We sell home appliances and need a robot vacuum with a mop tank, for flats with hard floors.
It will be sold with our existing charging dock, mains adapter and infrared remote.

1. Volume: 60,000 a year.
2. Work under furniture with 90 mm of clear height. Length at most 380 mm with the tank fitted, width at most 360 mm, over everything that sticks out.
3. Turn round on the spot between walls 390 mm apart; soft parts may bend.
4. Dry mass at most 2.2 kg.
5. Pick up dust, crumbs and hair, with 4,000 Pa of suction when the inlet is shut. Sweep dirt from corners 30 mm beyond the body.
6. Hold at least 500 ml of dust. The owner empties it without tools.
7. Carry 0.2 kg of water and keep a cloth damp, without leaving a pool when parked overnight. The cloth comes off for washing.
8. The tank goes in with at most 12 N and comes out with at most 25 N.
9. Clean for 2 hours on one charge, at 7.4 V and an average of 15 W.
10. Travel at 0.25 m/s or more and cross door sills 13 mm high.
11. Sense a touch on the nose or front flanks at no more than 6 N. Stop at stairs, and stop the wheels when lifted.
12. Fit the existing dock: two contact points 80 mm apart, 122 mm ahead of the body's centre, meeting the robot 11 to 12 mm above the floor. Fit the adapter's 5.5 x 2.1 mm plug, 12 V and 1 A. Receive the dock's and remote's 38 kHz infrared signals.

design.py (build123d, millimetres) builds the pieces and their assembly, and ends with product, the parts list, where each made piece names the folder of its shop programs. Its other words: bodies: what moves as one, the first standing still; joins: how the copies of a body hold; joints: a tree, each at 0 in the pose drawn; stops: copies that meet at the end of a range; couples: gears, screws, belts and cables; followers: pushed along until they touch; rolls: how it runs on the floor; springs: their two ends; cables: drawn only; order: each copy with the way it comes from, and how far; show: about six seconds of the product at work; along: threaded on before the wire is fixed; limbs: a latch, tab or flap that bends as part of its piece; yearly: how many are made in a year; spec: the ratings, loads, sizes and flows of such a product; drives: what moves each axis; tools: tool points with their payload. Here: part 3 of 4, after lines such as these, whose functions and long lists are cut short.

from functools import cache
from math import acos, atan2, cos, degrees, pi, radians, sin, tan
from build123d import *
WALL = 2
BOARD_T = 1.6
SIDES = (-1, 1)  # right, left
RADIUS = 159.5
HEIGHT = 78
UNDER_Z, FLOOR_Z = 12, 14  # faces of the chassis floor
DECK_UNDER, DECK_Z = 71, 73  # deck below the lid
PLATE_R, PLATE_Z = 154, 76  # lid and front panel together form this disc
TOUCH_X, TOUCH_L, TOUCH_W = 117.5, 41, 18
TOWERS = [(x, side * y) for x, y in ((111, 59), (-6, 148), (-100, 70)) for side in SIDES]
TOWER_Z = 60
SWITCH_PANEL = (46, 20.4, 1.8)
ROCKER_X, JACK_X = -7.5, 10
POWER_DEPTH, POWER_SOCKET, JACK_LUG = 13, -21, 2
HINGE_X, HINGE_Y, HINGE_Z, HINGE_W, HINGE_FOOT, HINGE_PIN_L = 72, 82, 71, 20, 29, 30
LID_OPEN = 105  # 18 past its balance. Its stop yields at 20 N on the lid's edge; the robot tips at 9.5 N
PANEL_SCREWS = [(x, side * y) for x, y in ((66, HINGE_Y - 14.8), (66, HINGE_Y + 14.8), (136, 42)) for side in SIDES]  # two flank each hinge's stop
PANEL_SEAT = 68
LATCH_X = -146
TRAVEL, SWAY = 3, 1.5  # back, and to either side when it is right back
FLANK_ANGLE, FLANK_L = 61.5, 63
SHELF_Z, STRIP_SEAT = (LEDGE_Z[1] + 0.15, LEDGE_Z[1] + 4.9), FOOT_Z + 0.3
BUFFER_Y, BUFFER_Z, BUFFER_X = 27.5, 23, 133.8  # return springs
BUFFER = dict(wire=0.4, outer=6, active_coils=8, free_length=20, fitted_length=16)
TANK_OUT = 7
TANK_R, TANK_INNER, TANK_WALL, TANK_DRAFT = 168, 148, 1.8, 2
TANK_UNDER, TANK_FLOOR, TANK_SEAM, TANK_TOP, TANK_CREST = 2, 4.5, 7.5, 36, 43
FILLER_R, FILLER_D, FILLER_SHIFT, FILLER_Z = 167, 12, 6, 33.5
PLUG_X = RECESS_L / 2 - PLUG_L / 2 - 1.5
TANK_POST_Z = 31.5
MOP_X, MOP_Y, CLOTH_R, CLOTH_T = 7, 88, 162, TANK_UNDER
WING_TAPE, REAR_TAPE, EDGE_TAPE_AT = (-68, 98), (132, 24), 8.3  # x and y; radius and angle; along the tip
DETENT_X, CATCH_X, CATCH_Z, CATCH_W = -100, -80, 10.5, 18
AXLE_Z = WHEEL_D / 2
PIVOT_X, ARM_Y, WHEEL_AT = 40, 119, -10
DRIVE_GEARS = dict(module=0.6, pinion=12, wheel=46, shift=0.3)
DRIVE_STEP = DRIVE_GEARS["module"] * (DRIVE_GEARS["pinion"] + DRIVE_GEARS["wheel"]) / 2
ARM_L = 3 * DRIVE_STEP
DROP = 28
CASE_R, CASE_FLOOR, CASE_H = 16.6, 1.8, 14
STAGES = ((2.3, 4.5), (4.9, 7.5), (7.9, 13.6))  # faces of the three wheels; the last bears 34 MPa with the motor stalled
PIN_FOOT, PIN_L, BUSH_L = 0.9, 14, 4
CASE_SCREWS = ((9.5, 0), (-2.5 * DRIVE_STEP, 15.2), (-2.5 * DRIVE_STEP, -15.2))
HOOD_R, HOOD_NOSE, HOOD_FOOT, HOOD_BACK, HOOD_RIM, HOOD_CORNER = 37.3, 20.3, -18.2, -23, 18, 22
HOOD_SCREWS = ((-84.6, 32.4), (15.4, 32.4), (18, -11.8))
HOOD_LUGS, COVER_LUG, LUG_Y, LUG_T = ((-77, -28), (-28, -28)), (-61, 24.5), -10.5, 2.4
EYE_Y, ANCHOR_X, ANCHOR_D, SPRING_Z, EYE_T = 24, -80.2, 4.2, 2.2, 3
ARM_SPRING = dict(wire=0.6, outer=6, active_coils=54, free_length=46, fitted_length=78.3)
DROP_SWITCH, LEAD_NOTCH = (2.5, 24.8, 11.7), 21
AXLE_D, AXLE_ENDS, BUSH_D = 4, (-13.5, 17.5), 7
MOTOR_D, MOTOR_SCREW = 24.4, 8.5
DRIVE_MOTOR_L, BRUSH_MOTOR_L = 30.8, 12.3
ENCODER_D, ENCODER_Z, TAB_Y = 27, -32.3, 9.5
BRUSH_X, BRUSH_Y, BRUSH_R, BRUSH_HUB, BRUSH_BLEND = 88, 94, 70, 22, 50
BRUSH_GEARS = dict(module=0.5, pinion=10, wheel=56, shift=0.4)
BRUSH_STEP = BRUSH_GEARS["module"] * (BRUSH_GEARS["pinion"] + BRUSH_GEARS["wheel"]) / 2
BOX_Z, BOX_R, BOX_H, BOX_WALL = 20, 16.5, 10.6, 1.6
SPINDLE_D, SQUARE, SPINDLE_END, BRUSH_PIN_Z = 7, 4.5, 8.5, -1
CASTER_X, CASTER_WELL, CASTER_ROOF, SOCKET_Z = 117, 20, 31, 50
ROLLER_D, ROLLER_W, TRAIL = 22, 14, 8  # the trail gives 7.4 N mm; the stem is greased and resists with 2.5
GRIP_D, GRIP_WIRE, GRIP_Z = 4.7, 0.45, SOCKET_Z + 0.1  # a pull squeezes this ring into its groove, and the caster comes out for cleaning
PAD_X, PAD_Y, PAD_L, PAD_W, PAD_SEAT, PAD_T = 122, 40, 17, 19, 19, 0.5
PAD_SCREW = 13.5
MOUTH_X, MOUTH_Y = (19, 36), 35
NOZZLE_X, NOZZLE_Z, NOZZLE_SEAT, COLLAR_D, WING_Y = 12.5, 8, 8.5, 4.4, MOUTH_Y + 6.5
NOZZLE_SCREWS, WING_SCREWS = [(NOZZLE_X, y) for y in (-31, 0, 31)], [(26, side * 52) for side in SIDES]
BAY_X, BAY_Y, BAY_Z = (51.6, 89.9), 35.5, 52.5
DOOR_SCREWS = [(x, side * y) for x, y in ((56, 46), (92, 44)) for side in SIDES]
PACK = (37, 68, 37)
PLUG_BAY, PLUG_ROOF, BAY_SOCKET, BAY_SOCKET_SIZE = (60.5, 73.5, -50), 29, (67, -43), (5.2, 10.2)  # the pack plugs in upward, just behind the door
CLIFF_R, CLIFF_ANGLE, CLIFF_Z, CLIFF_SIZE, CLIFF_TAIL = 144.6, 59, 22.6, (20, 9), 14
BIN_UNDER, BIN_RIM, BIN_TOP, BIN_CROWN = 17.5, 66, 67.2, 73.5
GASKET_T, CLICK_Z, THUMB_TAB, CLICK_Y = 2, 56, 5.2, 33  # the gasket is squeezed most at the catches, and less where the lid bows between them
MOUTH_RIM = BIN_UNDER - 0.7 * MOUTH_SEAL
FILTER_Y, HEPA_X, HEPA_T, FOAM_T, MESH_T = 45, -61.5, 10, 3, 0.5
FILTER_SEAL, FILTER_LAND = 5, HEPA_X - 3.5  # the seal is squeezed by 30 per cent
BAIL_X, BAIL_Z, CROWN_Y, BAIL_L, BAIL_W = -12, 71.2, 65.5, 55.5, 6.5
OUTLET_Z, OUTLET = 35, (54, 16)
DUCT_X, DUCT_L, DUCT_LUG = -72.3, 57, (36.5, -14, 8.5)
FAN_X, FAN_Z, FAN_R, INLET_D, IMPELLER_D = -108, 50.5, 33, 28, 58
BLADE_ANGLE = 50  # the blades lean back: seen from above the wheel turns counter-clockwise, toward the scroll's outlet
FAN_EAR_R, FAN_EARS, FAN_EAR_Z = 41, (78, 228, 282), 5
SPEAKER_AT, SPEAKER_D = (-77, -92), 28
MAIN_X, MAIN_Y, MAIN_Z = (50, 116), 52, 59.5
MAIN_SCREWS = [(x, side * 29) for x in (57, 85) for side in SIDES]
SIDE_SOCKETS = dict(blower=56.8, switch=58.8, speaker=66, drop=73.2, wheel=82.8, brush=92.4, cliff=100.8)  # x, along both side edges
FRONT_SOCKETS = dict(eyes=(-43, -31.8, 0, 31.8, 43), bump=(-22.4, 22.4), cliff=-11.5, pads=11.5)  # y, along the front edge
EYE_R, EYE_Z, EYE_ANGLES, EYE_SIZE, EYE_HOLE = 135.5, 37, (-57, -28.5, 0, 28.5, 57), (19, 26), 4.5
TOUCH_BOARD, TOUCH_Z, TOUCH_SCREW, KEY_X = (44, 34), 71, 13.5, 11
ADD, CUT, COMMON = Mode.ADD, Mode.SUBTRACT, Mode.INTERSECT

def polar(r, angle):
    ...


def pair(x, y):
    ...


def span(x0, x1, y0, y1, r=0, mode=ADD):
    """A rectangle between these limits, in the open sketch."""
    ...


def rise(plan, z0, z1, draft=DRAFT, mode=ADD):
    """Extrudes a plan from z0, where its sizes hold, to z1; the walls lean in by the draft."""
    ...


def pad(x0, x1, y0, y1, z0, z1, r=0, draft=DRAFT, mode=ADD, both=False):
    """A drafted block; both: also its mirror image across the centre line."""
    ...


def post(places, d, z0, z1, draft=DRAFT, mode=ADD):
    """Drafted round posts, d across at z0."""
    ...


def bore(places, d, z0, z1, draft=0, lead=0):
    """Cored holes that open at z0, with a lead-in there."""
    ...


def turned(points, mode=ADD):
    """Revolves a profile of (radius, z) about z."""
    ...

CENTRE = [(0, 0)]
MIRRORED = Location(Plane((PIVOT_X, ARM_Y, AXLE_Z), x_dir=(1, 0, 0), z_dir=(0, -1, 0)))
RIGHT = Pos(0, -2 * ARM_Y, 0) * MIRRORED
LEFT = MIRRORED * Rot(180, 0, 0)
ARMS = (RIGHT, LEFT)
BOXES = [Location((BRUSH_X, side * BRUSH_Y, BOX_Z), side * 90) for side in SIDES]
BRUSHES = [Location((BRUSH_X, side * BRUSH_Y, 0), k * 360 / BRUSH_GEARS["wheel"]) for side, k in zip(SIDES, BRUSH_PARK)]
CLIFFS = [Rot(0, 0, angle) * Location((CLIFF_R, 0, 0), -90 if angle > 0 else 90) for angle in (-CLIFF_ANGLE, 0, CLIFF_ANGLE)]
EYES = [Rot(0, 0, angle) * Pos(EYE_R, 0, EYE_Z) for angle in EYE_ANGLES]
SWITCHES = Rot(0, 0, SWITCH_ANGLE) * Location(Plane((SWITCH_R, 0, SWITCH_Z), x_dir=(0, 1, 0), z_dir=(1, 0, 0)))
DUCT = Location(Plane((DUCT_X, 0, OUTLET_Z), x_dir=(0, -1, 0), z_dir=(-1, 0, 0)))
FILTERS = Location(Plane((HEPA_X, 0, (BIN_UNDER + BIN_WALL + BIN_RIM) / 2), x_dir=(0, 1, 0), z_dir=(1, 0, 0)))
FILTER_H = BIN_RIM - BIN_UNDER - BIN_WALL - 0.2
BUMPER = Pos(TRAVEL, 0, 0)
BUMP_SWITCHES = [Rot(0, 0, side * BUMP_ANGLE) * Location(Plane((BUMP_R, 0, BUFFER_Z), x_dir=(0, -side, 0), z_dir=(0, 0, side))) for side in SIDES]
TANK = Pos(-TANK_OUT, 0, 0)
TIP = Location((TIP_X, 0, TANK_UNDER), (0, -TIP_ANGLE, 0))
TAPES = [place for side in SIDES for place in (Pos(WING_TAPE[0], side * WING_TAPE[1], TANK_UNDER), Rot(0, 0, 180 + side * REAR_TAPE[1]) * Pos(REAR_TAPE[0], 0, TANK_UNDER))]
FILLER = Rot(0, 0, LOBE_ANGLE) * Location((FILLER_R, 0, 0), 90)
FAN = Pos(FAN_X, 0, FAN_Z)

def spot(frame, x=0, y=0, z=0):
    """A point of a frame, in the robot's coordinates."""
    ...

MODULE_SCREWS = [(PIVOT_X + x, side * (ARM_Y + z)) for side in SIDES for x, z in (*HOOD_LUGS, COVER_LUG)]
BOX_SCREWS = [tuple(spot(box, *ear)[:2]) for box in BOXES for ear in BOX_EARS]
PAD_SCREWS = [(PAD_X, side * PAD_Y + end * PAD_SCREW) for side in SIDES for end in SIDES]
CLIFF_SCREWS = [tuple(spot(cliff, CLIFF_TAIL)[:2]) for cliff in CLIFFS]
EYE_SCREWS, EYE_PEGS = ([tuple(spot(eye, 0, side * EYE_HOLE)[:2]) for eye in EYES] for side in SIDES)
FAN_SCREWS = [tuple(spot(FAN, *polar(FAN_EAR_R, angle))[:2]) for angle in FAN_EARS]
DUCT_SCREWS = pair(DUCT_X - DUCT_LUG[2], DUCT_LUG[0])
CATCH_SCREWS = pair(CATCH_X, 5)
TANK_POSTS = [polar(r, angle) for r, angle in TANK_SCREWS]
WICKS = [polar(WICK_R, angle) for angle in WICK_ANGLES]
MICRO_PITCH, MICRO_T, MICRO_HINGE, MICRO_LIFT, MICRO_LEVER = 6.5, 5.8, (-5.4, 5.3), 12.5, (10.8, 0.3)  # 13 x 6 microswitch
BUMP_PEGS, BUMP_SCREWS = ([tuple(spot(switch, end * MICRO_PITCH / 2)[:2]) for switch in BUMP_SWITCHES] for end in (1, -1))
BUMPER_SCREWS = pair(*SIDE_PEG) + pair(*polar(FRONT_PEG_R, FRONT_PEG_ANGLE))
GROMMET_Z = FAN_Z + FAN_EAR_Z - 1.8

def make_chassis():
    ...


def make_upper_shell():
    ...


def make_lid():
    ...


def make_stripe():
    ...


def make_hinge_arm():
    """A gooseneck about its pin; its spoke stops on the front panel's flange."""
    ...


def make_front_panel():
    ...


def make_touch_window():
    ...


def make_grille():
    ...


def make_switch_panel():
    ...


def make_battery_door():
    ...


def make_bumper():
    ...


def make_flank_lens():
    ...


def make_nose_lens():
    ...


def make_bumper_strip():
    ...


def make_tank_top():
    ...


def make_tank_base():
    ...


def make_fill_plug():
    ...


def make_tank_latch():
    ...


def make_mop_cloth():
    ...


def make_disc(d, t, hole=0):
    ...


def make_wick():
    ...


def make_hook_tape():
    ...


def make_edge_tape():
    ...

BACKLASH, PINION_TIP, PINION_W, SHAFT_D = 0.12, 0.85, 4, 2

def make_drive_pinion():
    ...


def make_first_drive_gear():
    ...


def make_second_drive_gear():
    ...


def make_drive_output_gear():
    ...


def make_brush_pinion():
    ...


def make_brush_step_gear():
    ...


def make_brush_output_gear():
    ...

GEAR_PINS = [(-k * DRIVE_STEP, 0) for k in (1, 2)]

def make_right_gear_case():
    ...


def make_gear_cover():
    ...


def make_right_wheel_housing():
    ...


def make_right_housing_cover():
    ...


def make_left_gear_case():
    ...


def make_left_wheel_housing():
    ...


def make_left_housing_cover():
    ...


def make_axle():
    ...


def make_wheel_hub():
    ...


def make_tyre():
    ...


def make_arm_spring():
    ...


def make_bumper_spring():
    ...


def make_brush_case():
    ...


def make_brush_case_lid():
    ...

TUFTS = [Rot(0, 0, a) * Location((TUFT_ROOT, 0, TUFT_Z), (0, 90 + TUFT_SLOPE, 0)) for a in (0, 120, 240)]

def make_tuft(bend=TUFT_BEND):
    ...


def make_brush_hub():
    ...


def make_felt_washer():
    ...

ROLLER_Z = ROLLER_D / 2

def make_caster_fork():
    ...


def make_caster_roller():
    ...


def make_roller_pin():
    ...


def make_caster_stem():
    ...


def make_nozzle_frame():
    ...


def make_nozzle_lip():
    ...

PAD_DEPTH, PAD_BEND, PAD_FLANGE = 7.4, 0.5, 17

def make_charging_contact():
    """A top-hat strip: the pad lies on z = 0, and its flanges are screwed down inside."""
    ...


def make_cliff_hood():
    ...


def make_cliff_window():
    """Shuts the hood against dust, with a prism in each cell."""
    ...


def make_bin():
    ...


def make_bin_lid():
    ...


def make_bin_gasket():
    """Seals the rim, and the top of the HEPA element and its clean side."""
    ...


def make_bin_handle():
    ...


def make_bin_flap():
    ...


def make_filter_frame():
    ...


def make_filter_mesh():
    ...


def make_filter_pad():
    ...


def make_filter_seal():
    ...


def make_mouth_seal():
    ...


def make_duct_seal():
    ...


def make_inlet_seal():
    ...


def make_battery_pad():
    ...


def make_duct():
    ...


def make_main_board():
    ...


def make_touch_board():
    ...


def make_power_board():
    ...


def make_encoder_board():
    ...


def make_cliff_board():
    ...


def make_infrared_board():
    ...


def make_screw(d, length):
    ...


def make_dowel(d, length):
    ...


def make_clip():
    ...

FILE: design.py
@cache
def make_motor(length, tabs):
    with BuildPart() as motor:
        post(CENTRE, MOTOR_D, 0, -length, 0)
        chamfer(motor.edges().filter_by(GeomType.CIRCLE), 0.5)
        post(CENTRE, 6, 0, 1.2, 0)
        post(pair(0, TAB_Y), 1.5, -length, -length - tabs, 0)
        bore(CENTRE, 2.06, 1.2, -length)
        bore(pair(0, MOTOR_SCREW), 2, 0, -3)
    return motor.part


@cache
def make_motor_shaft(front, rear):
    with BuildPart() as shaft:
        post(CENTRE, SHAFT_D, -rear, front, 0)
        post(CENTRE, SHAFT_D + 0.02, 2, front - 1, 0)  # the knurl at its mean diameter
    return shaft.part


@cache
def make_blower_housing():
    with BuildPart() as housing:
        post(CENTRE, 2 * FAN_R, 0, 13, 0)
        pad(-38, 0, 9, FAN_R, 0, 13, draft=0)  # outlet, toward the grille
        post(CENTRE, 36, 13, 19, 5)
        post(CENTRE, INLET_D + 10, 0, -2.8, 0)
        with BuildSketch() as ears:
            with Locations(*[Rot(0, 0, a) for a in FAN_EARS]):
                span(FAN_R - 3, FAN_EAR_R + 6.5, -6.5, 6.5, 3)
            with Locations(*[polar(FAN_EAR_R, a) for a in FAN_EARS]):
                Circle(4, mode=CUT)
        rise(ears.sketch, FAN_EAR_Z, FAN_EAR_Z + 1.5, 0)
        bore(CENTRE, 2 * FAN_R - 3, 1.4, 11.6)
        pad(-39, 0, 10.5, FAN_R - 1.5, 1.4, 11.6, draft=0, mode=CUT)
        bore(CENTRE, INLET_D, -3, 2)
        bore(CENTRE, 3.06, 11, 18)
    return housing.part


@cache
def make_blower_impeller():
    with BuildPart() as impeller:
        post(CENTRE, IMPELLER_D, 9.8, 11, 0)
        with PolarLocations(20, 9):
            with Locations(Rot(0, 0, -BLADE_ANGLE)):
                pad(-8, 11.5, -0.4, 0.4, 2, 9.8, draft=0)
        post(CENTRE, 10, 9.8, 5, 20)
        post(CENTRE, 3, 11, 17.5, 0)
    return impeller.part


@cache
def make_grommet():
    with BuildPart() as grommet:
        turned([(2.5, 0), (6, 0), (6, 1.8), (4, 1.8), (4, 3.3), (6, 3.3), (6, 5.1), (2.5, 5.1)])
    return grommet.part


@cache
def make_battery():
    with BuildPart() as pack:  # four 18650 cells, two on two, in a sleeve
        with BuildSketch(Plane.XZ) as section:
            with Locations((0, PACK[2] / 2)):
                RectangleRounded(PACK[0], PACK[2], 9)
        extrude(section.sketch, amount=PACK[1] / 2, both=True)
    return pack.part


@cache
def make_battery_socket():
    x, y = (size / 2 for size in BAY_SOCKET_SIZE)
    with BuildPart() as socket:  # about the underside of the panel that it snaps into
        pad(-x, x, -y, y, -4, 13, draft=0)
        pad(-x - 1.2, x + 1.2, -y, y, WALL, WALL + 1.2, draft=0)
        with BuildSketch(Plane.YZ) as ears:
            for side in SIDES:
                Polygon((side * (y - 0.1), 0), (side * (y + 0.7), 0), (side * (y - 0.1), -3.5), align=None)
        extrude(ears.sketch, amount=1.5, both=True)
        pad(-x + 0.7, x - 0.7, -y + 0.7, y - 0.7, -4, 3, draft=0, mode=CUT)
        post([(0, 3 * k) for k in (-1, 0, 1)], 0.7, 3, -2, 0)
    return socket.part


@cache
def make_hepa():
    with BuildPart() as hepa:
        pad(-FILTER_Y, FILTER_Y, -FILTER_H / 2, FILTER_H / 2, 0, HEPA_T, 1, 0)
        with GridLocations(5.4, 1, 15, 1):  # pleats
            pad(-2, 2, -FILTER_H / 2 + 4, FILTER_H / 2 - 4, HEPA_T, 1.5, draft=10, mode=CUT)
    return hepa.part


@cache
def make_speaker():
    with BuildPart() as speaker:
        turned([(SPEAKER_D / 2, 0), (SPEAKER_D / 2, 1), (11, 2.6), (6.75, 2.6), (6.75, 5), (0, 5), (0, 1.4), (12, 0.6), (12, 0)])
    return speaker.part


@cache
def make_microswitch():
    with BuildPart() as case:
        pad(-6.4, 6.4, -1.5, 5, -MICRO_T / 2, MICRO_T / 2, 0.4, 0)
        with GridLocations(5.08, 1, 3, 1):
            pad(-0.25, 0.25, -5, -1.5, -0.6, 0.6, draft=0)
        bore([(side * MICRO_PITCH / 2, 0) for side in SIDES], 2, -3, 3)
        bore([MICRO_HINGE], 1.3, -1.7, 1.7)
    return case.part


@cache
def make_microswitch_lever():
    with BuildPart() as lever:
        post(CENTRE, 1.2, -1.6, 1.6, 0)
        length, thickness = MICRO_LEVER
        pad(0, length, -thickness / 2, thickness / 2, -1.6, 1.6, draft=0)
    return lever.part


@cache
def make_rocker_housing():
    with BuildPart() as housing:
        pad(-7.5, 7.5, -5.25, 5.25, 0, 1.5, 1, 0)
        pad(-6.6, 6.6, -4.1, 4.1, 0, -10.5, draft=0)
        with BuildSketch(Plane.XZ) as wedges:
            for side in SIDES:
                Polygon((side * 6.55, -1.5), (side * 7.2, -2.4), (side * 6.55, -6.8), align=None)
        extrude(wedges.sketch, amount=1.9, both=True)
        pad(-5.6, 5.6, -3.4, 3.4, 1.5, -4, draft=0, mode=CUT)
        with Locations(Location((0, 0, 0.75), (90, 0, 0))):
            bore(CENTRE, 1.3, -3.85, 3.85)
        with Locations((0, 0), (5, 0)):
            pad(-0.4, 0.4, -1.4, 1.4, -10.5, -16.5, draft=0)
    return housing.part


@cache
def make_rocker():
    with BuildPart() as rocker:
        with BuildSketch(Plane.XZ) as section:
            Circle(5.45)
            Polygon((0, 1.05), (5.45, 2.1), (5.45, -2), (-5.45, -2), (-5.45, 2.1), align=None, mode=COMMON)
        extrude(section.sketch, amount=3.25, both=True)
        Cylinder(0.6, 7.6, rotation=(90, 0, 0))
    return rocker.part


@cache
def make_jack():
    with BuildPart() as jack:
        turned([(0, -13), (3.25, -13), (3.25, -8), (4, -8), (4, 0), (5, 0), (5, 2), (2.85, 2), (2.85, -7), (1, -7), (1, 0.5), (0, 0.5)])
        pad(-0.9, 0.9, JACK_LUG - 0.2, JACK_LUG + 0.2, -13, -16.5, draft=0, both=True)  # solder lugs
    return jack.part


@cache
def make_jack_nut():
    with BuildPart() as nut:
        with BuildSketch() as plan:
            RegularPolygon(6.5, 6, major_radius=False)
            Circle(4, mode=CUT)
        extrude(plan.sketch, amount=4)
    return nut.part


@cache
def make_latch_case():
    with BuildPart() as case:
        turned([(0, -14), (4, -14), (4, 0), (4.8, 0), (4.8, 0.6), (2.55, 0.6), (2.55, -10), (0, -10)])
        with BuildSketch(Plane.XZ) as wings:
            for side in SIDES:
                Polygon((side * 3.8, -7.05), (side * 4.5, -7.05), (side * 3.8, -12), align=None)
        extrude(wings.sketch, amount=1, both=True)
    return case.part


# ---------------------------------------------------------------- places

FLIP = Rot(180, 0, 0)


def on_arms(x=0, y=0, z=0, turn=Location()):
    """The same place in the right and in the left wheel module."""
    return [RIGHT * Pos(x, y, z) * turn, LEFT * Pos(x, -y, z) * turn]


def on_boxes(x=0, y=0, z=0, turn=Location()):
    return [box * Pos(x, y, z) * turn for box in BOXES]


def down(places, z):
    return [Pos(x, y, z) for x, y in places]


def up(places, z):
    return [Pos(x, y, z) * FLIP for x, y in places]


def lever(switch):
    return switch * Location((*MICRO_HINGE, 0), MICRO_LIFT)


HINGES = [Location(Plane((HINGE_X, side * HINGE_Y, HINGE_Z), x_dir=(1, 0, 0), z_dir=(0, -1, 0))) for side in SIDES]
DROP_SWITCHES = [place * turn for place, turn in zip(on_arms(*DROP_SWITCH), (Rot(0, 0, 180), Rot(0, 180, 0)))]
BRUSH_MOTORS = on_boxes(-2 * BRUSH_STEP, 0, BOX_H + 1.8, FLIP)
CASTER = Pos(CASTER_X, 0, 0)
ROLLER = CASTER * Location((-TRAIL, 0, ROLLER_Z), (90, 0, 0))
ROCKER = SWITCHES * Pos(ROCKER_X, 0, 0)
POWER = SWITCHES * Location((0, 0, -POWER_DEPTH), (0, 180, 0))
ALONG_X = Rot(0, 90, 0)

if __name__ == "__main__":
    small, medium, large, m2 = make_screw(2.2, 6.5), make_screw(2.2, 8), make_screw(2.9, 9.5), make_screw(2, 4)
    assembly = Compound(children=[
        make_chassis(),  # Chassis-1
        make_upper_shell(),  # Upper shell-1
        *[place * large for place in up(TOWERS, TOWER_Z - WALL)],  # Shell screw
        make_grille(),  # Grille-1
        make_front_panel(),  # Front panel-1
        *[place * small for place in up(PANEL_SCREWS, PANEL_SEAT)],  # Panel screw
        Pos(TOUCH_X, 0, HEIGHT - 1) * make_touch_window(),  # Touch window-1
        Pos(TOUCH_X, 0, TOUCH_Z - BOARD_T) * make_touch_board(),  # Touch board-1
        *[Pos(TOUCH_X + end * KEY_X, 0, TOUCH_Z) * make_disc(8, 6.5) for end in SIDES],  # Key pad
        *[place * small for place in up(pair(TOUCH_X, TOUCH_SCREW), TOUCH_Z - BOARD_T)],  # Touch screw
        make_lid(),  # Lid-1
        make_stripe(),  # Stripe-1
        *[place * make_hinge_arm() for place in HINGES],  # Hinge arm
        *[place * Pos(0, 0, -HINGE_PIN_L / 2) * make_dowel(3, HINGE_PIN_L) for place in HINGES],  # Hinge pin
        Pos(LATCH_X, 0, PLATE_Z - 1) * make_disc(8, 1),  # Latch strike-1
        Pos(LATCH_X, 0, DECK_Z) * make_latch_case(),  # Lid latch-1
        Pos(LATCH_X, 0, PLATE_Z - 11) * make_dowel(5, 10),  # Latch plunger-1

        BUMPER * make_bumper(),  # Bumper-1
        BUMPER * make_nose_lens(),  # Nose lens-1
        *[BUMPER * Rot(0, 0, side * FLANK_ANGLE) * make_flank_lens() for side in SIDES],  # Flank lens
        BUMPER * make_bumper_strip(),  # Bumper strip-1
        *[BUMPER * place * small for place in up(BUMPER_SCREWS, STRIP_SEAT)],  # Strip screw
        *[Pos(x, y, BUFFER_Z) * ALONG_X * make_bumper_spring() for x, y in pair(BUFFER_X + 0.1, BUFFER_Y)],  # Bumper spring
        *[place * make_microswitch() for place in BUMP_SWITCHES],  # Bumper switch
        *[lever(place) * make_microswitch_lever() for place in BUMP_SWITCHES],  # Bumper switch lever
        *[place * make_screw(1.9, 9.5) for place in down(BUMP_SCREWS, BUFFER_Z + MICRO_T / 2)],  # Bumper switch screw

        RIGHT * make_right_wheel_housing(),  # Right wheel housing-1
        MIRRORED * make_left_wheel_housing(),  # Left wheel housing-1
        RIGHT * make_right_housing_cover(),  # Right housing cover-1
        MIRRORED * make_left_housing_cover(),  # Left housing cover-1
        *[place * small for x, y in HOOD_SCREWS for place in on_arms(x, y, HOOD_RIM + WALL)],  # Housing screw
        *[place * large for place in down(MODULE_SCREWS, AXLE_Z + LUG_Y + LUG_T)],  # Module screw
        RIGHT * make_right_gear_case(),  # Right gear case-1
        MIRRORED * make_left_gear_case(),  # Left gear case-1
        *[place * make_gear_cover() for place in ARMS],  # Gear cover
        *[place * small for x, y in CASE_SCREWS for place in on_arms(x, y, CASE_H + CASE_FLOOR)],  # Gear case screw
        *[place * make_motor(DRIVE_MOTOR_L, 4) for place in ARMS],  # Wheel motor
        *[place * make_motor_shaft(8, 39) for place in ARMS],  # Wheel motor shaft
        *[place * m2 for x, y in pair(0, MOTOR_SCREW) for place in on_arms(x, y, CASE_FLOOR)],  # Wheel motor screw
        *[place * make_encoder_board() for place in on_arms(0, 0, ENCODER_Z, FLIP)],  # Encoder board
        *[place * make_disc(10, 2.5, 1.98) for place in on_arms(0, 0, -38.5)],  # Encoder magnet
        *[place * make_drive_pinion() for place in on_arms(0, 0, STAGES[0][0] - 0.2)],  # Drive pinion
        *[place * make_dowel(2, PIN_L) for x, y in GEAR_PINS for place in on_arms(x, 0, PIN_FOOT)],  # Gear pin
        *[place * make_first_drive_gear() for place in on_arms(*GEAR_PINS[0])],  # First drive gear
        *[place * make_second_drive_gear() for place in on_arms(*GEAR_PINS[1])],  # Second drive gear
        *[place * make_drive_output_gear() for place in on_arms(-ARM_L)],  # Drive output gear
        *[place * make_disc(BUSH_D, BUSH_L, AXLE_D) for z in (0, HOOD_RIM - BUSH_L - 0.2) for place in on_arms(-ARM_L, 0, z)],  # Axle bush
        *[place * make_axle() for place in on_arms(-ARM_L)],  # Axle
        *[place * make_wheel_hub() for place in on_arms(-ARM_L, 0, WHEEL_AT)],  # Wheel hub
        *[place * make_tyre() for place in on_arms(-ARM_L, 0, WHEEL_AT)],  # Tyre
        *[place * make_arm_spring() for place in on_arms(-ARM_SPRING["fitted_length"], EYE_Y, SPRING_Z, ALONG_X)],  # Arm spring
        *[place * make_microswitch() for place in DROP_SWITCHES],  # Drop switch
        *[lever(place) * make_microswitch_lever() for place in DROP_SWITCHES],  # Drop switch lever
        *[place * make_screw(1.9, 9.5) for place in on_arms(DROP_SWITCH[0] - MICRO_PITCH / 2, DROP_SWITCH[1], DROP_SWITCH[2] - MICRO_T / 2, FLIP)],  # Drop switch screw

        *[place * make_brush_case() for place in BOXES],  # Brush case
        *[place * make_brush_case_lid() for place in BOXES],  # Brush case lid
        *[place * large for place in down(BOX_SCREWS, BOX_Z + BOX_H + 1.8)],  # Brush case screw
        *[place * make_motor(BRUSH_MOTOR_L, 2.5) for place in BRUSH_MOTORS],  # Brush motor
        *[place * make_motor_shaft(8, 12) for place in BRUSH_MOTORS],  # Brush motor shaft
        *[place * Pos(x, y, 1.8) * m2 for x, y in pair(0, MOTOR_SCREW) for place in BRUSH_MOTORS],  # Brush motor screw
        *[place * make_brush_pinion() for place in on_boxes(-2 * BRUSH_STEP, 0, 5.4)],  # Brush pinion
        *[place * make_dowel(2, 12) for place in on_boxes(-BRUSH_STEP, 0, BRUSH_PIN_Z)],  # Brush gear pin
        *[place * make_brush_step_gear() for place in on_boxes(-BRUSH_STEP, 0, 2.2)],  # Brush step gear
        *[place * Pos(0, 0, BOX_Z) * make_brush_output_gear() for place in BRUSHES],  # Brush output gear
        *[place * Pos(0, 0, 14) * make_felt_washer() for place in BRUSHES],  # Felt washer
        *[place * make_brush_hub() for place in BRUSHES],  # Brush hub
        *[place * arm * make_tuft() for place in BRUSHES for arm in TUFTS],  # Bristle tuft
        *[place * small for place in up(pair(BRUSH_X, BRUSH_Y), 6.5)],  # Brush screw

        CASTER * make_caster_fork(),  # Caster fork-1
        CASTER * make_caster_stem(),  # Caster stem-1
        CASTER * Pos(0, 0, GRIP_Z) * make_clip(),  # Caster clip-1
        ROLLER * make_caster_roller(),  # Caster roller-1
        ROLLER * make_roller_pin(),  # Roller pin-1

        make_nozzle_frame(),  # Nozzle frame-1
        make_nozzle_lip(),  # Nozzle lip-1
        *[place * medium for place in up(NOZZLE_SCREWS + WING_SCREWS, NOZZLE_SEAT)],  # Nozzle screw
        Pos(sum(MOUTH_X) / 2, 0, MOUTH_RIM) * make_mouth_seal(),  # Mouth seal-1
        make_bin(),  # Bin-1
        make_bin_lid(),  # Bin lid-1
        Pos(0, 0, BIN_TOP - GASKET_T) * make_bin_gasket(),  # Bin gasket-1
        Pos(BAIL_X, 0, BAIL_Z) * make_bin_handle(),  # Bin handle-1
        *[Location((BAIL_X, side * (CROWN_Y + 0.3 + BAIL_W), BAIL_Z), (side * 90, 0, 0)) * make_dowel(2, 12) for side in SIDES],  # Handle pin
        make_bin_flap(),  # Bin flap-1
        FILTERS * Pos(0, 0, -FILTER_SEAL) * make_filter_seal(),  # Filter seal-1
        FILTERS * make_hepa(),  # HEPA filter-1
        FILTERS * Pos(0, 0, HEPA_T) * make_filter_pad(),  # Filter pad-1

        FILTERS * Pos(0, 0, HEPA_T + FOAM_T) * make_filter_mesh(),  # Filter mesh-1
        FILTERS * Pos(0, 0, HEPA_T + FOAM_T + MESH_T) * make_filter_frame(),  # Filter frame-1
        DUCT * make_duct(),  # Duct-1
        DUCT * Pos(0, 0, -4) * make_duct_seal(),  # Duct seal-1
        *[place * medium for place in down(DUCT_SCREWS, OUTLET_Z + DUCT_LUG[1] + LUG_T)],  # Duct screw
        FAN * Pos(0, 0, -4.9) * make_inlet_seal(),  # Inlet seal-1
        FAN * make_blower_housing(),  # Blower-1
        FAN * make_blower_impeller(),  # Blower impeller-1
        *[place * make_grommet() for place in down(FAN_SCREWS, GROMMET_Z)],  # Grommet
        *[place * make_disc(8, 0.8, 2.7) for place in down(FAN_SCREWS, GROMMET_Z + 4.7)],  # Blower washer
        *[place * small for place in down(FAN_SCREWS, GROMMET_Z + 5.5)],  # Blower screw

        TANK * make_tank_top(),  # Tank top-1
        TANK * make_tank_base(),  # Tank base-1
        *[TANK * place * make_disc(5, 0.3, 2.2) for place in down(TANK_POSTS, TANK_POST_Z + TANK_WALL)],  # Sealing washer
        *[TANK * place * medium for place in down(TANK_POSTS, TANK_POST_Z + TANK_WALL + 0.3)],  # Tank screw
        TANK * FILLER * Pos(PLUG_X, 0, FILLER_Z) * make_fill_plug(),  # Fill plug-1
        *[TANK * place * make_wick() for place in down(WICKS, CLOTH_T)],  # Wick
        *[TANK * place * make_hook_tape() for place in TAPES],  # Hook tape
        TANK * TIP * Pos(EDGE_TAPE_AT, 0, 0) * make_edge_tape(),  # Edge tape-1
        TANK * make_mop_cloth(),  # Mop cloth-1
        make_tank_latch(),  # Tank latch-1
        *[place * small for place in up(CATCH_SCREWS, CATCH_Z)],  # Tank latch screw

        Pos(sum(BAY_X) / 2, 0, FLOOR_Z) * make_battery(),  # Battery-1
        Pos(sum(BAY_X) / 2, -18, FLOOR_Z + PACK[2]) * make_battery_pad(),  # Battery pad-1
        Pos(*BAY_SOCKET, PLUG_ROOF) * make_battery_socket(),  # Battery socket-1
        make_battery_door(),  # Battery door-1
        *[place * small for place in up(DOOR_SCREWS, UNDER_Z)],  # Door screw
        *[place * make_charging_contact() for place in down(pair(PAD_X, PAD_Y), PAD_SEAT - PAD_DEPTH)],  # Charging contact
        *[place * small for place in down(PAD_SCREWS, PAD_SEAT + PAD_T)],  # Contact screw
        Pos(0, 0, MAIN_Z) * make_main_board(),  # Main board-1
        *[place * small for place in down(MAIN_SCREWS, MAIN_Z + BOARD_T)],  # Board screw
        *[place * make_cliff_hood() for place in CLIFFS],  # Cliff hood
        *[place * make_cliff_window() for place in CLIFFS],  # Cliff window
        *[place * Pos(0, 0, CLIFF_Z + BOARD_T) * FLIP * make_cliff_board() for place in CLIFFS],  # Cliff board
        *[place * medium for place in down(CLIFF_SCREWS, CLIFF_Z + BOARD_T)],  # Cliff screw
        *[place * make_infrared_board() for place in EYES],  # Infrared board
        *[place * small for place in down(EYE_SCREWS, EYE_Z + BOARD_T)],  # Infrared screw
        Pos(*SPEAKER_AT, FLOOR_Z + 1) * make_speaker(),  # Speaker-1
        SWITCHES * make_switch_panel(),  # Switch panel-1
        ROCKER * make_rocker_housing(),  # Power switch-1
        ROCKER * Location((0, 0, 0.75), (0, -11, 0)) * make_rocker(),  # Power switch rocker-1
        SWITCHES * Pos(JACK_X, 0, 0) * make_jack(),  # Charging jack-1
        SWITCHES * Pos(JACK_X, 0, -SWITCH_PANEL[2] - 4) * make_jack_nut(),  # Jack nut-1
        POWER * make_power_board(),  # Power board-1
    ])


# ---------------------------------------------------------------- product

def n(piece, *numbers):
    """Names of these copies."""
    return [f"{piece}-{k}" for k in numbers]


def every(piece, count):
    return n(piece, *range(1, count + 1))


def made(material, finish, *names, **more):
    return {name: {"folder": name.lower().replace(" ", "_"), "material": material, "finish": finish, **more} for name in names}


def bought(what, *names, **more):
    return {name: {"bought": what, **more} for name in names}


def put(copies, way=None, travel=40, **more):
    return {"put": [copies] if isinstance(copies, str) else copies, **({"from": list(way), "travel": travel} if way else {}), **more}


def group(name, *steps):
    return {"group": name, "steps": list(steps)}


def hinge(name, on, moves, at, axis, **more):
    return {"name": name, "type": "hinge", "on": on, "moves": moves, "at": list(at), "axis": list(axis), **more}


def slide(name, on, moves, at, axis, reach, **more):
    return {"name": name, "type": "slide", "on": on, "moves": moves, "at": list(at), "axis": list(axis), "range": reach, **more}


def way(frame, x=0, y=0, z=0):
    """A direction of a frame, in the robot's coordinates."""
    return [round(b - a, 3) for a, b in zip(spot(frame), spot(frame, x, y, z))]


def lead(cores, d, start, end, *points):
    """Wires laid up round a path that leaves along start and arrives along end; a point is (x, y, z), or (x, y, z, body) off the chassis."""
    places = [Vector(*p[:3]) for p in points]
    ways = [w.normalized() for w in (Vector(*start), *[(b - a).normalized() + (c - b).normalized() for a, b, c in zip(places, places[1:], places[2:])], Vector(*end))]
    across, frames = Plane(places[0], z_dir=ways[0]).x_dir, []
    for place, ahead in zip(places, ways):
        across = (across - ahead * across.dot(ahead)).normalized()
        frames.append(Plane(place, across, ahead).location)
    ring = d / 2 / sin(pi / cores) if cores > 1 else 0
    return [{"d": d, "finish": f"{colour} plastic", "through": [[(*p, "chassis")[3], spot(frame, *polar(ring, 360 * k / cores)), way(frame, z=1)] for p, frame in zip(points, frames)]}
            for k, colour in enumerate(("red", "black", "white", "yellow", "green", "blue")[:cores])]


ABOVE, BELOW, AHEAD, BEHIND = (0, 0, 1), (0, 0, -1), (1, 0, 0), (-1, 0, 0)
GLOSS, SATIN, WATER = "#0b0b0c plastic", "#242426 plastic", "#1f6fc4 plastic"
MOTOR_THREADS = [{"male": False, "d": 2, "pitch": 0.4, "from": [x, y, 0], "to": [x, y, -3]} for x, y in pair(0, MOTOR_SCREW)]
WHEEL_MOTOR = "small brushed DC motor 370 with knurled shaft and rear shaft, 7.4 V 2 W, 7000 rpm, stall 14 mN m at 1.5 A"
BRUSH_MOTOR = "brushed DC motor, can 24.4 x 12.3, knurled shaft 2 x 8, 7.4 V, 5000 rpm, stall 3.5 mN m at 0.4 A"
BLOWER = "brushless fan motor with impeller and scroll, 7.4 V 10 W, 15000 rpm running, 25000 rpm and 4000 Pa shut, with driver limited to 1.9 A, PWM input and speed output"
MICROSWITCH = "lever microswitch 12.8 x 5.8 x 6.5 with solder tags, 1 A"
ROCKER_SWITCH = "snap-in rocker switch KCD11, on-off, 6 A"
PUSH_LATCH = "miniature magnetic push latch 8 x 15, snap-in"

pieces = {
    **made("ABS", SATIN, "Chassis", "Upper shell", "Bumper", "Bumper strip", "Battery door", "Switch panel", "Hinge arm", "Duct", "Right wheel housing", "Left wheel housing", "Right housing cover", "Left housing cover", "Wheel hub"),
    **made("ABS", "#38383a plastic", "Grille", "Bin handle"),
    **made("ABS", GLOSS, "Lid", "Front panel"),
    **made("ABS", "white plastic", "Stripe", "Nozzle frame", "Filter frame"),
    **made("acetal (POM)", "#3d5aa8 plastic", "Brush case", "Brush case lid"),
    **made("ABS", "clear", "Bin", "Bin lid"),
    **made("ABS", WATER, "Tank top", "Tank base"),
    **made("PC", "#1b1b1d plastic", "Touch window", "Cliff hood"),  # the window is smoked and lets the lamps through; the hoods are opaque
    **made("PC", "#5a0a0c plastic", "Nose lens", "Flank lens", "Cliff window"),
    **made("PA6-GF30", SATIN, "Right gear case", "Left gear case", "Gear cover"),
    **made("acetal (POM)", "white plastic", "First drive gear", "Second drive gear", "Brush step gear"),
    **made("PA6", "white plastic", "Drive output gear", "Brush output gear", "Caster roller"),
    **made("acetal (POM)", SATIN, "Caster fork", "Tank latch"),
    **made("PP", "#d9d9de plastic", "Brush hub"),
    **made("TPE", "#b4b4b6 rubber", "Tyre"),
    **made("silicone", "#f47a33 rubber", "Fill plug"),
    **made("silicone", "#d8481c rubber", "Nozzle lip"),
    **made("silicone", "grey rubber", "Bin flap"),
    **made("foam", "black foam", "Mouth seal", "Duct seal", "Inlet seal", "Filter seal", "Bin gasket", "Battery pad"),  # airtight closed-cell EPDM sponge, 10 kPa at 30 per cent; named by its kind only
    **made("foam", "grey foam", "Filter pad"),  # reticulated open-cell polyurethane, 45 pores an inch; named by its kind only
    **made("felt", "white felt", "Wick", "Felt washer"),
    **made("fabric", "white fabric", "Filter mesh"),
    **made("fabric", "#8cbcec fabric", "Mop cloth"),
    **made("sintered bronze", "bronze", "Drive pinion"),
    **made("brass C360", "brass", "Brush pinion"),
    **made("cold-heading steel C10C", "nickel", "Axle", "Caster stem", "Roller pin"),
    **made("brass C260", "nickel", "Charging contact"),
    **made("spring steel", "steel", "Arm spring", "Bumper spring"),
    **made("FR4", "green", "Main board", "Touch board", "Power board", "Encoder board", "Cliff board", "Infrared board"),
    **bought("TAPPING 2.9x9.5", "Shell screw", "Module screw", "Brush case screw"),
    **bought("TAPPING 2.2x6.5", "Panel screw", "Touch screw", "Strip screw", "Housing screw", "Gear case screw", "Brush screw", "Blower screw", "Tank latch screw", "Door screw", "Contact screw", "Board screw", "Infrared screw"),
    **bought("TAPPING 2.2x8", "Tank screw", material="stainless steel 304", finish="stainless steel"),
    **bought("NYLON M2", "Sealing washer"),
    **bought("TAPPING 2.2x8", "Nozzle screw", "Cliff screw", "Duct screw"),
    **bought("TAPPING 1.9x9.5", "Bumper switch screw", "Drop switch screw"),
    **bought("ISO7045 M2x4", "Wheel motor screw", "Brush motor screw"),  # with a locking patch
    **bought(f"grooved pin ISO 8742 3 x {HINGE_PIN_L}, centre grooves", "Hinge pin", material="steel", finish="zinc steel", grams=1.6),
    **bought("ISO2338 2x14", "Gear pin"),
    **bought("ISO2338 2x12", "Brush gear pin"),
    **bought("coiled spring pin ISO 8751 2 x 12, light duty", "Handle pin", material="stainless steel 301", finish="stainless steel", grams=0.1),
    **bought(f"split grip ring for a 4 mm caster stem, {GRIP_D} across, wire {GRIP_WIRE}", "Caster clip", material="spring steel", finish="steel", grams=0.02, flexible=True),
    **bought("ISO4035 M8x1", "Jack nut"),
    **bought("DC panel jack 5.5 x 2.1, M8 x 1, with two solder lugs, 12 V 3 A", "Charging jack", material="brass and pbt", finish="nickel", grams=2.5,
             threads=[{"male": True, "d": 8, "pitch": 1, "from": [0, 0, 0], "to": [0, 0, -8]}]),
    **bought("Micro-Fit 3.0 panel-mount connector housing 43640, three poles, 5 A, snap-in", "Battery socket", material="pa66", finish="black plastic", grams=0.9),
    **bought("large washer DIN 9021 M2.5, 8 x 0.8", "Blower washer", material="steel", finish="zinc steel", grams=0.3),
    **bought(f"sintered bronze bush {AXLE_D} x {BUSH_D} x {BUSH_L}", "Axle bush", material="sintered bronze", finish="bronze", grams=0.7),
    **bought("rubber grommet for an 8 mm hole, 8 x 5, 1.5 mm panel", "Grommet", material="rubber", finish="black rubber", grams=0.5, flexible=True),
    **bought(WHEEL_MOTOR, "Wheel motor", material="steel", finish="zinc steel", grams=50, threads=MOTOR_THREADS),
    **bought(WHEEL_MOTOR, "Wheel motor shaft", material="steel", finish="steel", grams=1.2),
    **bought(BRUSH_MOTOR, "Brush motor", material="steel", finish="zinc steel", grams=21.6, threads=MOTOR_THREADS),
    **bought(BRUSH_MOTOR, "Brush motor shaft", material="steel", finish="steel", grams=0.5),
    **bought("bonded ferrite encoder magnet 10 x 2 x 2.5, 12 poles", "Encoder magnet", material="bonded ferrite", finish="black", grams=0.7),
    **bought(BLOWER, "Blower", material="pbt", finish="black plastic", grams=88),
    **bought(BLOWER, "Blower impeller", material="pbt", finish="grey plastic", grams=14),
    **bought("lithium-ion battery pack 2S2P 18650, 7.4 V 4400 mAh, with protection board, thermistor and plug", "Battery", material="lithium-ion cells", finish="blue plastic", grams=190),
    **bought(f"pleated HEPA filter element H11, {2 * FILTER_Y} x {FILTER_H:.1f} x {HEPA_T}", "HEPA filter", material="paper", finish="white", grams=12),
    **bought("mylar cone speaker, 28 across, 8 ohm, 1 W", "Speaker", material="zinc steel", finish="zinc steel", grams=5.5),
    **bought(MICROSWITCH, "Bumper switch", "Drop switch", material="pbt", finish="black plastic", grams=0.5),
    **bought(MICROSWITCH, "Bumper switch lever", "Drop switch lever", material="stainless steel 301", finish="stainless steel", grams=0.1),
    **bought(ROCKER_SWITCH, "Power switch", material="pa66", finish="black plastic", grams=1.4),
    **bought(ROCKER_SWITCH, "Power switch rocker", material="pa66", finish="black plastic", grams=0.5),
    **bought(PUSH_LATCH, "Lid latch", material="acetal", finish="black plastic", grams=0.8),
    **bought(PUSH_LATCH, "Latch plunger", material="acetal and magnet", finish="nickel", grams=0.6),
    **bought("self-adhesive steel strike disc 8 x 1", "Latch strike", material="steel", finish="zinc steel", grams=0.4),
    **bought("self-adhesive conductive foam pad 8 x 8", "Key pad", material="foam", finish="grey foam", grams=0.1),
    **bought("self-adhesive hook-and-loop tape 25 x 80", "Hook tape", material="fabric", finish="white fabric", grams=1),
    **bought("self-adhesive hook-and-loop tape 12 x 160", "Edge tape", material="fabric", finish="white fabric", grams=1),
    **bought("nylon bristles 0.15 x 48, one tuft", "Bristle tuft", material="nylon bristles", finish="#c9c9c9 plastic", grams=0.2, flexible=True),
}

TAPE_COPIES = [*every("Hook tape", len(TAPES)), "Edge tape-1"]
bodies = {
    "chassis": ["Chassis-1"],
    "lid": ["Lid-1", "Stripe-1", "Latch strike-1", *every("Hinge arm", 2), *every("Hinge pin", 2)],
    "latch plunger": ["Latch plunger-1"],
    "bumper": ["Bumper-1", "Nose lens-1", "Bumper strip-1", *every("Flank lens", 2), *every("Strip screw", 4)],
    "caster": ["Caster fork-1", "Caster stem-1", "Caster clip-1", "Roller pin-1"],
    "caster roller": ["Caster roller-1"],
    "impeller": ["Blower impeller-1"],
    "bin": ["Bin-1", "Bin lid-1", "Bin gasket-1", "Bin flap-1", "Filter seal-1", "HEPA filter-1", "Filter pad-1", "Filter mesh-1", "Filter frame-1", *every("Handle pin", 2)],
    "bin handle": ["Bin handle-1"],
    "tank": ["Tank top-1", "Tank base-1", "Fill plug-1", "Mop cloth-1", *every("Tank screw", 3), *every("Sealing washer", 3), *every("Wick", 4), *TAPE_COPIES],
    "rocker": ["Power switch rocker-1"],
}
joins = [
    ["Grille-1", "Upper shell-1", "weld"], ["Touch window-1", "Front panel-1", "glue"], ["Stripe-1", "Lid-1", "glue"], ["Latch strike-1", "Lid-1", "glue"],
    ["Lid latch-1", "Upper shell-1", "snap"], ["Nose lens-1", "Bumper-1", "glue"], ["Caster stem-1", "Caster fork-1", "press"], ["Roller pin-1", "Caster fork-1", "press"],
    ["Mouth seal-1", "Chassis-1", "glue"], ["Duct seal-1", "Duct-1", "glue"], ["Inlet seal-1", "Duct-1", "glue"], ["Battery pad-1", "Battery-1", "glue"],
    ["Battery socket-1", "Chassis-1", "snap"], *[[f"Cliff window-{k}", f"Cliff hood-{k}", "glue"] for k in (1, 2, 3)],
    ["Bin lid-1", "Bin-1", "snap"], ["Bin gasket-1", "Bin lid-1", "glue"], ["Filter seal-1", "HEPA filter-1", "glue"], ["Filter mesh-1", "Filter frame-1", "glue"],
    ["Bin flap-1", "Bin-1", "press"],  # stretched over two barbed pegs
    ["Tank top-1", "Tank base-1", "weld"], ["Fill plug-1", "Tank top-1", "press"], ["Speaker-1", "Chassis-1", "glue"],
    ["Power switch-1", "Switch panel-1", "snap"], ["Power board-1", "Power switch-1", "solder"], ["Power board-1", "Charging jack-1", "solder"],
    *[[wick, "Tank base-1", "press"] for wick in every("Wick", 4)],
    # A tape's hook half is stuck to the tank and its loop half sewn to the cloth, which peels off for washing; each pair is one piece
    *[join for tape in TAPE_COPIES for join in ([tape, "Tank base-1", "glue"], [tape, "Mop cloth-1", "sew"])],
]
joints = [
    hinge("lid", "chassis", "lid", (HINGE_X, 0, HINGE_Z), (0, 1, 0), range=[0, LID_OPEN], holds_by=["Latch plunger-1", "Latch strike-1"]),  # it also dips 0.3 degrees to trip the latch
    slide("lid latch", "chassis", "latch plunger", (LATCH_X, 0, DECK_Z), BELOW, [-4, 1.2], after={"lid": LID_OPEN}),
    slide("bumper", "chassis", "bumper", (RADIUS, 0, BUFFER_Z), BEHIND, [0, TRAVEL]),  # it also floats 1.5 to either side along its pockets' flanks, so that a hit on a flank trips that side's switch alone
    hinge("caster swivel", "chassis", "caster", (CASTER_X, 0, CASTER_ROOF + 6), ABOVE),
    hinge("caster roller", "caster", "caster roller", spot(ROLLER), (0, 1, 0)),
    hinge("blower", "chassis", "impeller", spot(FAN, z=14), ABOVE),
    slide("bin", "chassis", "bin", (BAIL_X, 0, OUTLET_Z), ABOVE, [0, 62], comes_out=True, after={"lid": LID_OPEN}),
    hinge("bin handle", "bin", "bin handle", (BAIL_X, 0, BAIL_Z), (0, -1, 0), range=[0, 178], after={"lid": LID_OPEN}),
    slide("tank", "chassis", "tank", (-60, 0, TANK_SEAM), AHEAD, [-100, TANK_OUT], comes_out=True, holds_by=["Tank latch-1", "Tank base-1"]),  # it also floats on its rails, so that its own weight presses the cloth
    hinge("power switch", "chassis", "rocker", spot(ROCKER, z=0.75), way(ROCKER, y=1), range=[0, 22]),
]
stops = [
    {"joint": "lid", "at": 0, "between": ["Latch strike-1", "Latch plunger-1"]}, {"joint": "lid", "at": LID_OPEN, "between": ["Hinge arm-1", "Front panel-1"]},
    {"joint": "bumper", "at": 0, "between": ["Bumper strip-1", "Chassis-1"]}, {"joint": "bumper", "at": TRAVEL, "between": ["Bumper-1", "Chassis-1"]},
    *[{"joint": "bin handle", "at": at, "between": ["Bin handle-1", "Bin lid-1"]} for at in (0, 178)],
    {"joint": "bin", "at": 0, "between": ["Bin-1", "Chassis-1"]}, {"joint": "tank", "at": TANK_OUT, "between": ["Tank base-1", "Chassis-1"]},
]
drives = [{"joint": "blower", "by": ["Blower-1", "Blower impeller-1"], "rated": 0.005, "peak": 0.008, "speed": 15000 * 6}]
followers = [{"joint": "tank latch", "between": ["tank latch", "Tank base-1"], "toward": -1}]
couples, springs, modules, leads = [], [], [], []
DRIVE_RATIO, BRUSH_RATIO = (-gears["wheel"] / gears["pinion"] for gears in (DRIVE_GEARS, BRUSH_GEARS))
SOCKET_LEVEL = MAIN_Z + BOARD_T + 2

for k, (side, hand, arm, box) in enumerate(zip(SIDES, ("right", "left"), ARMS, BOXES), 1):
    case, housing, cover = (f"{hand.title()} {name}-1" for name in ("gear case", "wheel housing", "housing cover"))
    one = lambda *names: [f"{name}-{k}" for name in names]
    two, three = (lambda name, count=count: n(name, *range(k, 2 * count + 1, 2)) for count in (2, 3))
    first, second = one("First drive gear", "Second drive gear")
    tufts = n("Bristle tuft", 3 * k - 2, 3 * k - 1, 3 * k)
    out, inward = (0, side, 0), (0, -side, 0)
    bodies |= {
        f"{hand} arm": [case, *one("Gear cover", "Wheel motor", "Encoder board"), *three("Gear case screw"), *two("Wheel motor screw"), *two("Gear pin"), *two("Axle bush")],
        f"{hand} wheel": one("Wheel hub", "Tyre", "Axle", "Drive output gear"),
        f"{hand} second gear": [second],
        f"{hand} first gear": [first],
        f"{hand} wheel rotor": one("Wheel motor shaft", "Drive pinion", "Encoder magnet"),
        f"{hand} drop lever": one("Drop switch lever"),
        f"{hand} bumper lever": one("Bumper switch lever"),
        f"{hand} brush": [*one("Brush output gear", "Brush hub", "Brush screw", "Felt washer"), *tufts],
        f"{hand} brush gear": one("Brush step gear"),
        f"{hand} brush rotor": one("Brush motor shaft", "Brush pinion"),
    }
    joins += [
        [*one("Hinge arm"), "Lid-1", "weld"], [*one("Hinge pin", "Hinge arm"), "press"], [*one("Flank lens"), "Bumper-1", "glue"], [*one("Key pad"), "Touch board-1", "glue"],
        [*one("Handle pin"), "Bin lid-1", "press"], [*one("Drive pinion", "Wheel motor shaft"), "press"], [*one("Encoder magnet", "Wheel motor shaft"), "press"],
        [*one("Encoder board", "Wheel motor"), "solder"], [*one("Drive output gear", "Axle"), "press"], [*one("Wheel hub", "Axle"), "press"], [*one("Tyre", "Wheel hub"), "overmould"],
        *[[pin, case, "press"] for pin in two("Gear pin")], *[[bush, seat, "press"] for bush, seat in zip(two("Axle bush"), (case, *one("Gear cover")))],
        [*one("Brush pinion", "Brush motor shaft"), "press"], [*one("Brush gear pin", "Brush case"), "press"], *[[*one("Brush hub"), tuft, "overmould"] for tuft in tufts],
    ]
    joints += [
        hinge(f"{hand} suspension", "chassis", f"{hand} arm", spot(arm, z=8), (0, -1, 0), range=[0, DROP], lifted=True),
        hinge(f"{hand} wheel", f"{hand} arm", f"{hand} wheel", spot(arm, -ARM_L, 0, 8), (0, 1, 0)),
        hinge(f"{hand} second gear", f"{hand} arm", f"{hand} second gear", spot(arm, -2 * DRIVE_STEP, 0, 10), (0, 1, 0)),
        hinge(f"{hand} first gear", f"{hand} arm", f"{hand} first gear", spot(arm, -DRIVE_STEP, 0, 6), (0, 1, 0)),
        hinge(f"{hand} wheel rotor", f"{hand} arm", f"{hand} wheel rotor", spot(arm), (0, 1, 0)),
        hinge(f"{hand} drop switch", "chassis", f"{hand} drop lever", spot(DROP_SWITCHES[k - 1], *MICRO_HINGE), way(DROP_SWITCHES[k - 1], z=-1), range=[0, 10.5]),
        hinge(f"{hand} bumper switch", "chassis", f"{hand} bumper lever", spot(BUMP_SWITCHES[k - 1], *MICRO_HINGE), way(BUMP_SWITCHES[k - 1], z=-1), range=[0, 10.5]),
        hinge(f"{hand} brush", "chassis", f"{hand} brush", spot(box), (0, 0, -side)),
        hinge(f"{hand} brush gear", "chassis", f"{hand} brush gear", spot(box, -BRUSH_STEP, 0, 5), (0, 0, -side)),
        hinge(f"{hand} brush rotor", "chassis", f"{hand} brush rotor", spot(BRUSH_MOTORS[k - 1]), (0, 0, -side)),
    ]
    stops += [{"joint": f"{hand} suspension", "at": at, "between": [*one("Gear cover"), cover]} for at in (0, DROP)]
    drives += [
        {"joint": f"{hand} wheel", "by": one("Wheel motor", "Wheel motor shaft"), "rated": 0.1, "peak": 0.52, "speed": 85 * 6},
        {"joint": f"{hand} brush", "by": one("Brush motor", "Brush motor shaft"), "rated": 0.016, "peak": 0.08, "speed": 130 * 6},
    ]
    couples += [
        {"follows": f"{hand} second gear", "drive": f"{hand} wheel", "ratio": DRIVE_RATIO, "between": [second, *one("Drive output gear")]},
        {"follows": f"{hand} first gear", "drive": f"{hand} second gear", "ratio": DRIVE_RATIO, "between": [first, second]},
        {"follows": f"{hand} wheel rotor", "drive": f"{hand} first gear", "ratio": DRIVE_RATIO, "between": [*one("Drive pinion"), first]},
        {"follows": f"{hand} brush gear", "drive": f"{hand} brush", "ratio": BRUSH_RATIO, "between": one("Brush step gear", "Brush output gear")},
        {"follows": f"{hand} brush rotor", "drive": f"{hand} brush gear", "ratio": BRUSH_RATIO, "between": one("Brush pinion", "Brush step gear")},
    ]
    followers += [
        {"joint": f"{hand} drop switch", "between": [*one("Drop switch lever"), case], "toward": -1},
        {"joint": f"{hand} bumper switch", "between": [*one("Bumper switch lever"), "Bumper-1"], "toward": -1},
    ]
    springs += [
        {"copy": f"Arm spring-{k}", "from": ["chassis", spot(arm, -ARM_SPRING["fitted_length"], -side * EYE_Y, SPRING_Z)], "to": [f"{hand} arm", spot(arm, 0, -side * EYE_Y, SPRING_Z)]},
        {"copy": f"Bumper spring-{k}", "from": ["chassis", [BUFFER_X + 0.1, side * BUFFER_Y, BUFFER_Z]], "to": ["bumper", [BUFFER_X + 0.1 + BUFFER["fitted_length"], side * BUFFER_Y, BUFFER_Z]]},
    ]
    modules += [
        group(f"{hand} motor", put(one("Wheel motor", "Wheel motor shaft")), put(one("Encoder board"), inward, 15), put(one("Encoder magnet"), inward, 10)),
        group(f"{hand} axle", put(one("Axle")), put(one("Drive output gear"), out, 20)),
        group(f"{hand} gear cover", put(one("Gear cover")), put(two("Axle bush")[1], out, 10)),
        group(f"{hand} wheel", put(one("Wheel hub")), put(one("Tyre"), in_place="poured")),  # injected round the hub
        group(f"{hand} arm", put(case), put([two("Axle bush")[0]], inward, 10), put(two("Gear pin"), out, 20), put(f"@{hand} motor", inward, 25), put(two("Wheel motor screw"), out, 20),
              put(one("Drive pinion"), out, 20), put(first, out, 20), put(second, out, 20), put(f"@{hand} axle", out), put(f"@{hand} gear cover", out, 15),
              put(three("Gear case screw"), out, 15), put(f"@{hand} wheel", inward, 45)),
        group(f"{hand} housing cover", put(cover), put(one("Drop switch", "Drop switch lever"), inward, 20), put(one("Drop switch screw"), inward, 20)),
        group(f"{hand} module", put(housing), put(f"@{hand} arm", out, 65), put(one("Arm spring"), out, 25), put(f"@{hand} housing cover", out, 20), put(three("Housing screw"), out, 15)),
        group(f"{hand} brush motor", put(one("Brush case lid")), put(one("Brush motor", "Brush motor shaft"), ABOVE, 15), put(two("Brush motor screw"), BELOW, 15), put(one("Brush pinion"), BELOW, 15)),
        group(f"{hand} brush drive", put(one("Brush case")), put(one("Brush gear pin"), ABOVE, 20), put(one("Brush output gear"), ABOVE, 30), put(one("Brush step gear"), ABOVE, 20), put(f"@{hand} brush motor", ABOVE, 15)),
        group(f"{hand} brush", put(tufts), put(one("Brush hub"), ABOVE, 15)),  # the hub is injected round the tufts
        group(f"{hand} hinge", put(one("Hinge arm")), put(one("Hinge pin"), out, 20)),
    ]
    edge = lambda name, shift=0: (SIDE_SOCKETS[name] + shift, side * MAIN_Y, SOCKET_LEVEL)
    mirror_y = lambda *points: [(x, side * y, z) for x, y, z in points]
    leads += [
        *lead(6, 0.9, inward, inward, (*spot(arm, 8.2, 0, ENCODER_Z - BOARD_T), f"{hand} arm"), *mirror_y((51, 79.5, 33), (59, 74, 40), (72, 71, 48), (82, 66, 58)), edge("wheel")),
        *lead(2, 0.8, ABOVE, inward, spot(DROP_SWITCHES[k - 1], 5.08, -5), *mirror_y((40, 130.7, 65.6), (46, 130.7, 64.6), (52, 130.7, 58), (56, 130.7, 53.8), (61, 130.7, 53.4), (65, 124, 53), (66, 100, 51), (66, 80, 49),
                                                                                        (67, 67, 53), (72, 60, 61)), edge("drop")),
        *[wire | {"finish": f"{colour} plastic"} for end, colour in zip(SIDES, ("black", "red")) for wire in
          lead(1, 1, ABOVE, inward, (BRUSH_X + end * TAB_Y, side * (BRUSH_Y - 2 * BRUSH_STEP), BOX_Z + BOX_H + BRUSH_MOTOR_L + 4.3), *mirror_y((91 + 3 * end, 62, 57)), edge("brush", 0.6 * end))],
        *lead(4, 0.8, ABOVE, inward, spot(CLIFFS[2 * k - 2], 0, 0, CLIFF_Z + BOARD_T), *mirror_y((72, 123, 30), (65.5, 114, 33), (65.5, 102, 39), (77, 90, 45), (98, 73, 55), (101, 61, 62)), edge("cliff")),
        *lead(2, 0.8, way(BUMP_SWITCHES[k - 1], y=-1), BEHIND, spot(BUMP_SWITCHES[k - 1], 0, -5), *mirror_y((113.2, 73.8, 24.5), (112.3, 69.5, 27), (114.8, 64.9, 29), (117.8, 60, 30.5), (120, 52, 32), (124, 38, 40), (128, 27, 51), (125, 22.4, 60)),
              (MAIN_X[1], FRONT_SOCKETS["bump"][k - 1], SOCKET_LEVEL)),
        *[wire | {"finish": ("black plastic", "red plastic")[k - 1]} for wire in
          lead(1, 1, ABOVE, BEHIND, (PAD_X + 3.4, side * (PAD_Y - PAD_SCREW + 1.5), PAD_SEAT + PAD_T), *mirror_y((127, 26, 36)), (128, 11.5 + 6 * side, 50), (124, 11.5 + side, 61), (MAIN_X[1], FRONT_SOCKETS["pads"] + 0.6 * side, SOCKET_LEVEL))],
    ]

# Rails: the pack gives 7.4 V (6.0 to 8.4), 2 A running and 4 A at most, through the rocker switch and a 4 A fuse on the main board.
#   The rocker thus cuts every drive. The dock's pads or the jack give 12 V, 1 A to the charger; a converter makes 3.3 V, 1 A for logic, sensors and voice.
# Wheel motors (1.5 A stalled): bridge A of that side's TB6612 (1.2 A, 3.2 A peak), by the six-core wheel lead, which also carries the Hall encoder. No brake: the bridges short the windings.
#   Each bridge returns through a shunt that the controller reads: it holds a wheel to 1 A, and reverses, then stops, a brush that takes over 0.25 A for a second.
# Brush motors (0.4 A stalled): bridge B of the same chip, by a red and a black wire each. Blower (1.4 A, 1.9 A shut): its own driver, by a four-core lead with PWM and speed signal.
# Drop and bumper switches: controller inputs, by two-core leads. Cliff and infrared boards: analogue inputs, by four- and five-core leads.
# Touch board: six-core lead. Speaker: amplifier, by a two-core lead. Switch and jack: six-core lead from the power board, two cores for each pole of the switch.

def floor_run(side, socket, lift=0.0):
    """Along the bin well, through the guides and under the wheel motor, then up to a socket."""
    x = SIDE_SOCKETS[socket]
    run = ((-60, 84, 19.2 + lift), (-8, 84, 17 + lift), (20, 81 - lift, 16.6), (42, 80 - lift, 16.6), (x - 3, 72, 24), (x, 66, 48), (x, 60, 60), (x, MAIN_Y - 2, SOCKET_LEVEL))
    return [(x, side * y, z) for x, y, z in run]
